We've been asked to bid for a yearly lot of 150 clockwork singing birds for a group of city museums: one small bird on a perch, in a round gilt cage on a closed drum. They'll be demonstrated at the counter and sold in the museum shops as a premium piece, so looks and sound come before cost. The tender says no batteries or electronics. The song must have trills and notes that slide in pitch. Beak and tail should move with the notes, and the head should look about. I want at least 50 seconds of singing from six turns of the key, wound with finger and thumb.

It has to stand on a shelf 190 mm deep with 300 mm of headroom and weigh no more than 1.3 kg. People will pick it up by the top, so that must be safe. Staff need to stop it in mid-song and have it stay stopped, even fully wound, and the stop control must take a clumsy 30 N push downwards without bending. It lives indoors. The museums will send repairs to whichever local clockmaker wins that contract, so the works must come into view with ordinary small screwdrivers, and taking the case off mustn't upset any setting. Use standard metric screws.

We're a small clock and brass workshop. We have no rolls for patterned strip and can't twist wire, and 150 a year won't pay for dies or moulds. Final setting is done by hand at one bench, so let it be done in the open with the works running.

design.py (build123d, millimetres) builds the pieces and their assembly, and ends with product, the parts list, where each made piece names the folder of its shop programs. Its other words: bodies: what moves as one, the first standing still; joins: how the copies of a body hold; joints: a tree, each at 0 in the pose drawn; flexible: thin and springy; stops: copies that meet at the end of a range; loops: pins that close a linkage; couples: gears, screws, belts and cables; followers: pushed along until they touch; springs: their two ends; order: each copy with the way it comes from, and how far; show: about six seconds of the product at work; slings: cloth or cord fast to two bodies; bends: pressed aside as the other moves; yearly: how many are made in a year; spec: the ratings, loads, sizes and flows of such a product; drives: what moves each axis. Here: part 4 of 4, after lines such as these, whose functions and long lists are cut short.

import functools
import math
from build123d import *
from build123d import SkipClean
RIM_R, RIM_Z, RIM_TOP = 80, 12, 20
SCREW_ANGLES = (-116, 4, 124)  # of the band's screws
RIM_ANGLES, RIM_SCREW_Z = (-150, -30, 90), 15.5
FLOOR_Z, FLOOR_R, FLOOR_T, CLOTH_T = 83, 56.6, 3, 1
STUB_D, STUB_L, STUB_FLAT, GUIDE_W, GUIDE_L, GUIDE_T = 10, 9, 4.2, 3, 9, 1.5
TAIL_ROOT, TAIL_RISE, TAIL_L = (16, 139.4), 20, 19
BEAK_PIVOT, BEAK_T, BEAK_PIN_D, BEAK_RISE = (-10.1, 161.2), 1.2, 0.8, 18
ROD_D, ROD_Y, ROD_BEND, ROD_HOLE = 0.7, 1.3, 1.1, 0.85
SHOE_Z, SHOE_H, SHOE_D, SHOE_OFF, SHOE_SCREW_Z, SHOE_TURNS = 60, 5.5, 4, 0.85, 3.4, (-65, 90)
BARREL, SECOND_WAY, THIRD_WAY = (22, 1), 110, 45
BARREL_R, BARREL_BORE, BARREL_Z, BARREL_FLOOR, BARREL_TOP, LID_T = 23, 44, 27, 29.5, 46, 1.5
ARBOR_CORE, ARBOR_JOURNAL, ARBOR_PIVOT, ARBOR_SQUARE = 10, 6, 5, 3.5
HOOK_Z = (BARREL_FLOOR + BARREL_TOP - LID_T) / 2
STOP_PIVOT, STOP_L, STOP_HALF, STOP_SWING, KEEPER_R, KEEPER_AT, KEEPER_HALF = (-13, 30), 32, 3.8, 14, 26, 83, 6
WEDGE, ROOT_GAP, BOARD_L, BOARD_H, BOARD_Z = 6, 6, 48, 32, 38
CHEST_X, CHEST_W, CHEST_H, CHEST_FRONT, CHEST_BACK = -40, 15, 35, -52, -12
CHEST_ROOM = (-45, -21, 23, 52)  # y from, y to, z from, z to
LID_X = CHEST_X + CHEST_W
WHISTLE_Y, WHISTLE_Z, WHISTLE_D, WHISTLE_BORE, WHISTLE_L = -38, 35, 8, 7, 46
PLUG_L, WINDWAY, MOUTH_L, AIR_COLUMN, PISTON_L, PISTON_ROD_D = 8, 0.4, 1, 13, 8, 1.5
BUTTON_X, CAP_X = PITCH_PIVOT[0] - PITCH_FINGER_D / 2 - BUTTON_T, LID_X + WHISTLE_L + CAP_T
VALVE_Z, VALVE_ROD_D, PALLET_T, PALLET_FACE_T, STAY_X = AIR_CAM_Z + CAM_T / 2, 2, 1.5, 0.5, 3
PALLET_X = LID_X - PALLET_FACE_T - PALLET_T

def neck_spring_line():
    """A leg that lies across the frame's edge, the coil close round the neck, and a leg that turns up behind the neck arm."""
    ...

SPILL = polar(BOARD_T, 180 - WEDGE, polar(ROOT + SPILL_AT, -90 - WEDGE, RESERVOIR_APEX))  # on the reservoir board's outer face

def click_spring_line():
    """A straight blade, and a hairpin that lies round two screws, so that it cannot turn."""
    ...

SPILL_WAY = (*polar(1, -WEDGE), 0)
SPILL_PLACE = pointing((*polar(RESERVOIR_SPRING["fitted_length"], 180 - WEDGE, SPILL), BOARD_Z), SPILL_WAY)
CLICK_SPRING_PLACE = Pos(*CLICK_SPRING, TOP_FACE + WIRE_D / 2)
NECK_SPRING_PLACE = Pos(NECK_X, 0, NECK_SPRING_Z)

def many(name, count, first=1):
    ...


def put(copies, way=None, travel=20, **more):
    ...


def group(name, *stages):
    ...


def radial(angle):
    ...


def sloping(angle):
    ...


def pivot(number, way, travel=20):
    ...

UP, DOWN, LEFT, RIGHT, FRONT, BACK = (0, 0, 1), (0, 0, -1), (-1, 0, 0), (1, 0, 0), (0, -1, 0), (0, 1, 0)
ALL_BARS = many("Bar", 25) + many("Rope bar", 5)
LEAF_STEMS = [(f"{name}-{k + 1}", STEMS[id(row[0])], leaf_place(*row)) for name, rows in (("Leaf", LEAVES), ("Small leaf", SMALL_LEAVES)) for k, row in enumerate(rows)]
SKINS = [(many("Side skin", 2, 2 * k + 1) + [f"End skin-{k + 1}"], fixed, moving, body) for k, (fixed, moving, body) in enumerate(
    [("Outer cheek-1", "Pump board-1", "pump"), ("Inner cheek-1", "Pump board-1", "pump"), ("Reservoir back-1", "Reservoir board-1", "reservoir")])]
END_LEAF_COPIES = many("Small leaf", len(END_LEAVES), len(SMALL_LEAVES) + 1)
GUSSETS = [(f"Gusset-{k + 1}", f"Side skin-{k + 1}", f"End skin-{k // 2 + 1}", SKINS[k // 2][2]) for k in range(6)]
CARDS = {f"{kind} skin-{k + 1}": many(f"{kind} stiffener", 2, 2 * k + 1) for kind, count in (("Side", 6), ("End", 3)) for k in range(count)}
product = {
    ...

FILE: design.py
    "followers": [
        {"joint": "click", "between": ["Click-1", "Ratchet-1"], "toward": 1},
        {"joint": "pitch lever", "between": ["Pitch lever-1", "Pitch cam-1"], "toward": 1},
        {"joint": "piston", "between": ["Piston button-1", "Pitch finger-1"], "toward": 1},
        {"joint": "valve lever", "between": ["Valve lever-1", "Air cam-1"], "toward": 1},  # the beak rod's spring pushes it, through the beak rocker
        {"joint": "valve", "between": ["Tappet-1", "Valve lever-1"], "toward": 1},
        {"joint": "beak rocker", "between": ["Beak rocker-1", "Valve lever-1"], "toward": -1},
        {"joint": "beak rod", "between": ["Rod shoe-1", "Beak rocker-1"], "toward": -1},
        {"joint": "tail", "between": ["Tail lever-1", "Beak rod-1"], "toward": -1},
        {"joint": "head rocker", "between": ["Head rocker-1", "Head cam-1"], "toward": -1},
        {"joint": "head rod", "between": ["Rod shoe-2", "Head rocker-1"], "toward": -1},
        {"joint": "bell crank", "between": ["Bell crank-1", "Head rod-1"], "toward": 1},
        {"joint": "head", "between": ["Neck arm-1", "Bell crank-1"], "toward": -1},
        {"joint": "beak wire", "between": ["Beak wire-1", "Tail lever-1"], "toward": -1},
        {"joint": "beak", "between": ["Lower beak-1", "Beak wire-1"], "toward": 1},
    ],
    # The skins, gussets and stiffeners fold with the boards, and the flaps lift with the air; they are drawn at rest
    "slings": [[skin, "frame", body] for skins, _, _, body in SKINS for skin in skins],
    "bends": [["Flap-5", "Spill pin-1"], ["Stop spring-1", "Fan hub-1"], *[[gusset, moving] for gusset, _, _, moving in GUSSETS],
              *[[card, moving] for skins, _, moving, _ in SKINS for skin in skins for card in CARDS[skin]]],
    "springs": [
        *[{"copy": f"Rod spring-{k}", "from": [body, [0, side * ROD_Y, SHOE_Z + SHOE_H]], "to": ["frame", [0, side * ROD_Y, FLOOR_Z - STUB_L]]}
          for k, body, side in ((1, "beak rod", -1), (2, "head rod", 1))],
        {"copy": "Mainspring-1", "from": ["arbor", [BARREL[0] + ARBOR_CORE / 2, BARREL[1], HOOK_Z]], "to": ["barrel", [BARREL[0] + BARREL_BORE / 2, BARREL[1], HOOK_Z]]},
        {"copy": "Click spring-1", "from": ["frame", list(CLICK_SPRING_PLACE * click_spring_line() @ 1)], "to": ["click", list(CLICK_SPRING_PLACE * click_spring_line() @ 0)]},
        {"copy": "Neck spring-1", "from": ["frame", list(NECK_SPRING_PLACE * neck_spring_line() @ 0)], "to": ["head", list(NECK_SPRING_PLACE * neck_spring_line() @ 1)]},
        {"copy": "Piston spring-1", "from": ["frame", [CAP_X, WHISTLE_Y, WHISTLE_Z]], "to": ["piston", [BUTTON_X, WHISTLE_Y, WHISTLE_Z]]},
        {"copy": "Valve spring-1", "from": ["frame", [CHEST_X, WHISTLE_Y, VALVE_Z]], "to": ["valve", [PALLET_X, WHISTLE_Y, VALVE_Z]]},
        {"copy": "Reservoir spring-1", "from": ["frame", list(SPILL_PLACE.position)], "to": ["reservoir", [*SPILL, BOARD_Z]]},
    ],
    "order": [
        put("Bedplate-1"),
        put(["Short stud-1", "Tall stud-1"], UP), put(many("Pillar", 4), UP), put(many("Pillar nut", 4), DOWN),
        put(many("Rim block", 3), DOWN), put(many("Block screw", 3), UP),
        group("motor",
              put("Barrel-1"), put("Barrel hook-1", RIGHT), put("Air cam-1", DOWN), put("Cam spacer-1", DOWN), put("Pitch cam-1", DOWN), put(many("Cam screw", 2), DOWN),
              group("arbor", put("Barrel arbor-1"), put("Arbor hook-1", RIGHT)), put("@arbor", UP, 45),
              put("Mainspring-1", in_place="wound"), put("Barrel cover-1", UP), put("Head cam-1", UP)),
        put("@motor", UP, 55),
        group("third", put("Third arbor-1"), put("Worm wheel-1", DOWN)), put("@third", path=[[0, 0, 2.5], [0, 4, 0], [0, 0, 45]]),
        group("second", put("Second arbor-1"), put("Second wheel-1", UP)), put("@second", UP, 45),
        group("governor", put("Worm-1"), put("Fan hub-1", LEFT), put("Fan-1", UP), put("Fan-2", DOWN),
              *[put(f"{name}-{k}", way) for k, way in ((1, RIGHT), (2, LEFT)) for name in ("Worm bracket", "Endstone", "Endstone screw")]),
        put("@governor", BACK, 40), *[put(screw, DOWN) for screw in many("Post screw", 4, 3)],
        put("Valve lever-1", path=[[0, -2, 0], [0, 0, 45]]), *pivot(4, UP),
        group("top plate", put("Top plate-1"), put(many("Lever post", 2), UP), put(many("Post screw", 2), DOWN)),
        put("@top plate", UP), put("Pillar nut-5", UP), put(many("Standoff", 2, 2), UP),
        put("Ratchet-1", UP), put("Ratchet pin-1", RIGHT), put("Click-1", UP), *pivot(2, UP), put("Click spring-1", UP), put(many("Spring screw", 2), UP),
        put("Crank-1", UP),
        put("Head rocker-1", UP, 25), *pivot(6, FRONT, 10), put("Beak rocker-1", UP, 50), *pivot(5, LEFT, 10), put("Standoff-1", UP),
        group("pitch lever", put("Pitch lever-1"), put("Pitch finger-1", UP)), put("@pitch lever", RIGHT, 30), *pivot(3, UP),
        group("wind",
              put("Air chest-1"), put(many("Chest nut", 2), DOWN), put(many("Flap", 2), FRONT, 5),
              group("pump board", put("Pump board-1"), put("Board hinge-1", LEFT)), put("@pump board", BACK),
              group("outer cheek", put("Outer cheek-1"), put("Flap-3", RIGHT)), put("@outer cheek", LEFT),
              group("inner cheek", put("Inner cheek-1"), put("Flap-4", LEFT)), put("@inner cheek", RIGHT),
              put("Reservoir back-1", LEFT), put("Reservoir head-1", LEFT),
              group("reservoir board", put("Reservoir board-1"), put("Board hinge-2", RIGHT), put("Flap-5", RIGHT)), put("@reservoir board", LEFT),
              *[step for k, (((top, bottom, end), _, _, _), tip) in enumerate(zip(SKINS, (BACK, BACK, FRONT))) for step in (
                  put(top, UP), put(CARDS[top], UP), put(bottom, DOWN), put(CARDS[bottom], DOWN), put(many("Gusset", 2, 2 * k + 1), tip), put(end, tip), put(CARDS[end], tip))],
              group("whistle", put("Whistle-1"), put("Whistle plug-1", LEFT), put("Chest lid-1", LEFT), put("Whistle stay-1", RIGHT),
                    group("valve", put("Valve rod-1"), put("Pallet-1", LEFT), put("Pallet face-1", RIGHT)), put("@valve", LEFT, 55), put("Valve spring-1", LEFT),
                    put("Tappet nut-1", RIGHT), put("Tappet-1", RIGHT),
                    group("piston", put("Piston-1"), put("Piston rod-1", RIGHT), put("Whistle cap-1", RIGHT, 35),
                          put("Piston spring-1", RIGHT, 30), put("Piston button-1", RIGHT)), put("@piston", RIGHT)),
              put("@whistle", RIGHT)),
        put("@wind", path=[[0, 0, 3], [-8, -40, 0], [-40, -60, 0]]), put(many("Chest screw", 2), DOWN),
        group("spill", put("Spill post-1"), put("Spill pin-1", SPILL_WAY), put("Reservoir spring-1", SPILL_WAY)), put("@spill", radial(180 - WEDGE)), put("Post screw-7", DOWN),
        put("Pump link-1", UP), *pivot(7, UP), put("Pump pin-1", UP),
        group("stop", put("Stop lever-1"), put("Stop post-1", DOWN), put("Stop spring-1", UP)), put("@stop", DOWN, 30), *pivot(1, DOWN),
        put("Wave washer-1", DOWN), put("Stop bush-1", DOWN), put("Stop screw-1", DOWN),
        put(many("Foot spacer", 3), DOWN), put("Bottom cover-1", DOWN), put(many("Foot screw", 3), UP), put(many("Foot", 3), DOWN),
        put("Stop handle-1", BACK), put("Handle screw-1", DOWN),
        group("key", put("Key hub-1"), put("Key wings-1", DOWN)), put("@key", DOWN),
        put("Perch bridge-1", UP), put(many("Bridge screw", 3), UP), put("Floor board-1", UP), put("Floor cloth-1", UP),
        group("perch",
              put("Perch post-1"), put("Perch foot-1", DOWN), put("Crossbar-1", UP), put("Bird frame-1", UP),
              group("upper spray", put("Upper stem-1"), put(many("Twig", 2), FRONT), put(END_LEAF_COPIES, DOWN),
                    *[put(leaf, BACK if place.position.Z < 0 else FRONT) for leaf, stem, place in LEAF_STEMS if stem == "Upper stem-1"]),
              group("lower spray", put("Lower stem-1"), *[put(leaf, BACK if place.position.Z < 0 else FRONT) for leaf, stem, place in LEAF_STEMS if stem == "Lower stem-1"]),
              put("@lower spray", FRONT), put("@upper spray", FRONT),
              put("Head rod-1", UP, 90), put("Beak rod-1", UP, 90), put("Rod guide-1", DOWN),
              put(many("Rod spring", 2), DOWN), *[step for k, a in enumerate(SHOE_TURNS, 1) for step in (put(f"Rod shoe-{k}", DOWN), put(f"Shoe screw-{k}", radial(a), 10))],
              put("Neck arm-1", BACK), put("Neck spring-1", LEFT), put("Neck-1", UP), put("Beak wire-1", DOWN),
              put("Tail lever-1", BACK), put("Bird bush-1", BACK), put("Bird screw-1", BACK),
              put("Bell crank-1", BACK), put("Bird bush-2", BACK), put("Bird screw-2", BACK), put("Tail-1", sloping(TAIL_RISE)),
              put("Left body-1", FRONT), put("Right body-1", BACK), put("Left plumage-1", FRONT), put("Right plumage-1", BACK),
              group("head", put("Head-1"), put("Head plumage-1", UP), put("Lower beak-1", LEFT), put("Beak pin-1", FRONT), put("Upper beak-1", sloping(182 - BEAK_RISE)),
                    put("Eye-1", FRONT), put("Eye-2", BACK)),
              put("@head", UP)),
        # Shoes and tappet are set now, in the open; the drum carries nothing that moves
        put("@perch", UP, 40), put("Perch screw-1", LEFT),
        group("case", put("Plinth-1"), put("Bead row-1", UP), put("Garland-1", UP), put("Drum-1", UP),
              *[put(f"Neck nut-{k + 1}", radial(a + 180), 10) for k, a in enumerate(SCREW_ANGLES)]),
        put("@case", UP, 160), *[put(f"Rim screw-{k + 1}", radial(a)) for k, a in enumerate(RIM_ANGLES)],
        group("cage",
              put("Lower band-1"), put("Lower laurel-1", DOWN), put(ALL_BARS, UP), put("Crown disc-1", DOWN, 170),
              group("hoop", put("Upper band-1"), put("Upper laurel-1", UP)), put("@hoop", UP, 80), put("Crown collar-1", UP),
              group("top", put("Ring-1"), put("Ball-1", along="Ring-1")), put("@top", UP), put("Finial-1", DOWN)),
        put("@cage", UP, 110), *[put(f"Band screw-{k + 1}", radial(a)) for k, a in enumerate(SCREW_ANGLES)],
    ],
    "show": [{"move": {"stop": -STOP_SWING}, "seconds": 0.3}, {"move": {"wind": 186}, "seconds": 0.8}, {"move": {"wind": 181, "stop": 0}, "seconds": 0.3},
             {"move": {"barrel": 27, "reservoir": -3}, "seconds": 1, "steady": True}, {"move": {"barrel": 135}, "seconds": 4, "steady": True}],
    "spec": {
        "size": [2 * RIM_R, None, 270],
        "grams": 1000,
        "loads": [{"on": "Stop handle-1", "newtons": 30, "way": list(DOWN)}],
        "work": [{"drive": "barrel", "by": "motor", "out": "piston", "travel": 10, "newtons": 0.3, "rated": 220}],  # the spring motor, nearly run down
        "flows": [{"of": "air", "bar": 0.01, "in": [CHEST_X + 4, CHEST_ROOM[1] - 8, CHEST_ROOM[3] - 4], "out": [LID_X + PLUG_L + 1, WHISTLE_Y, WHISTLE_Z],
                   "open": {"valve": -0.9}, "shut": {"valve": 0}}],
    },
}
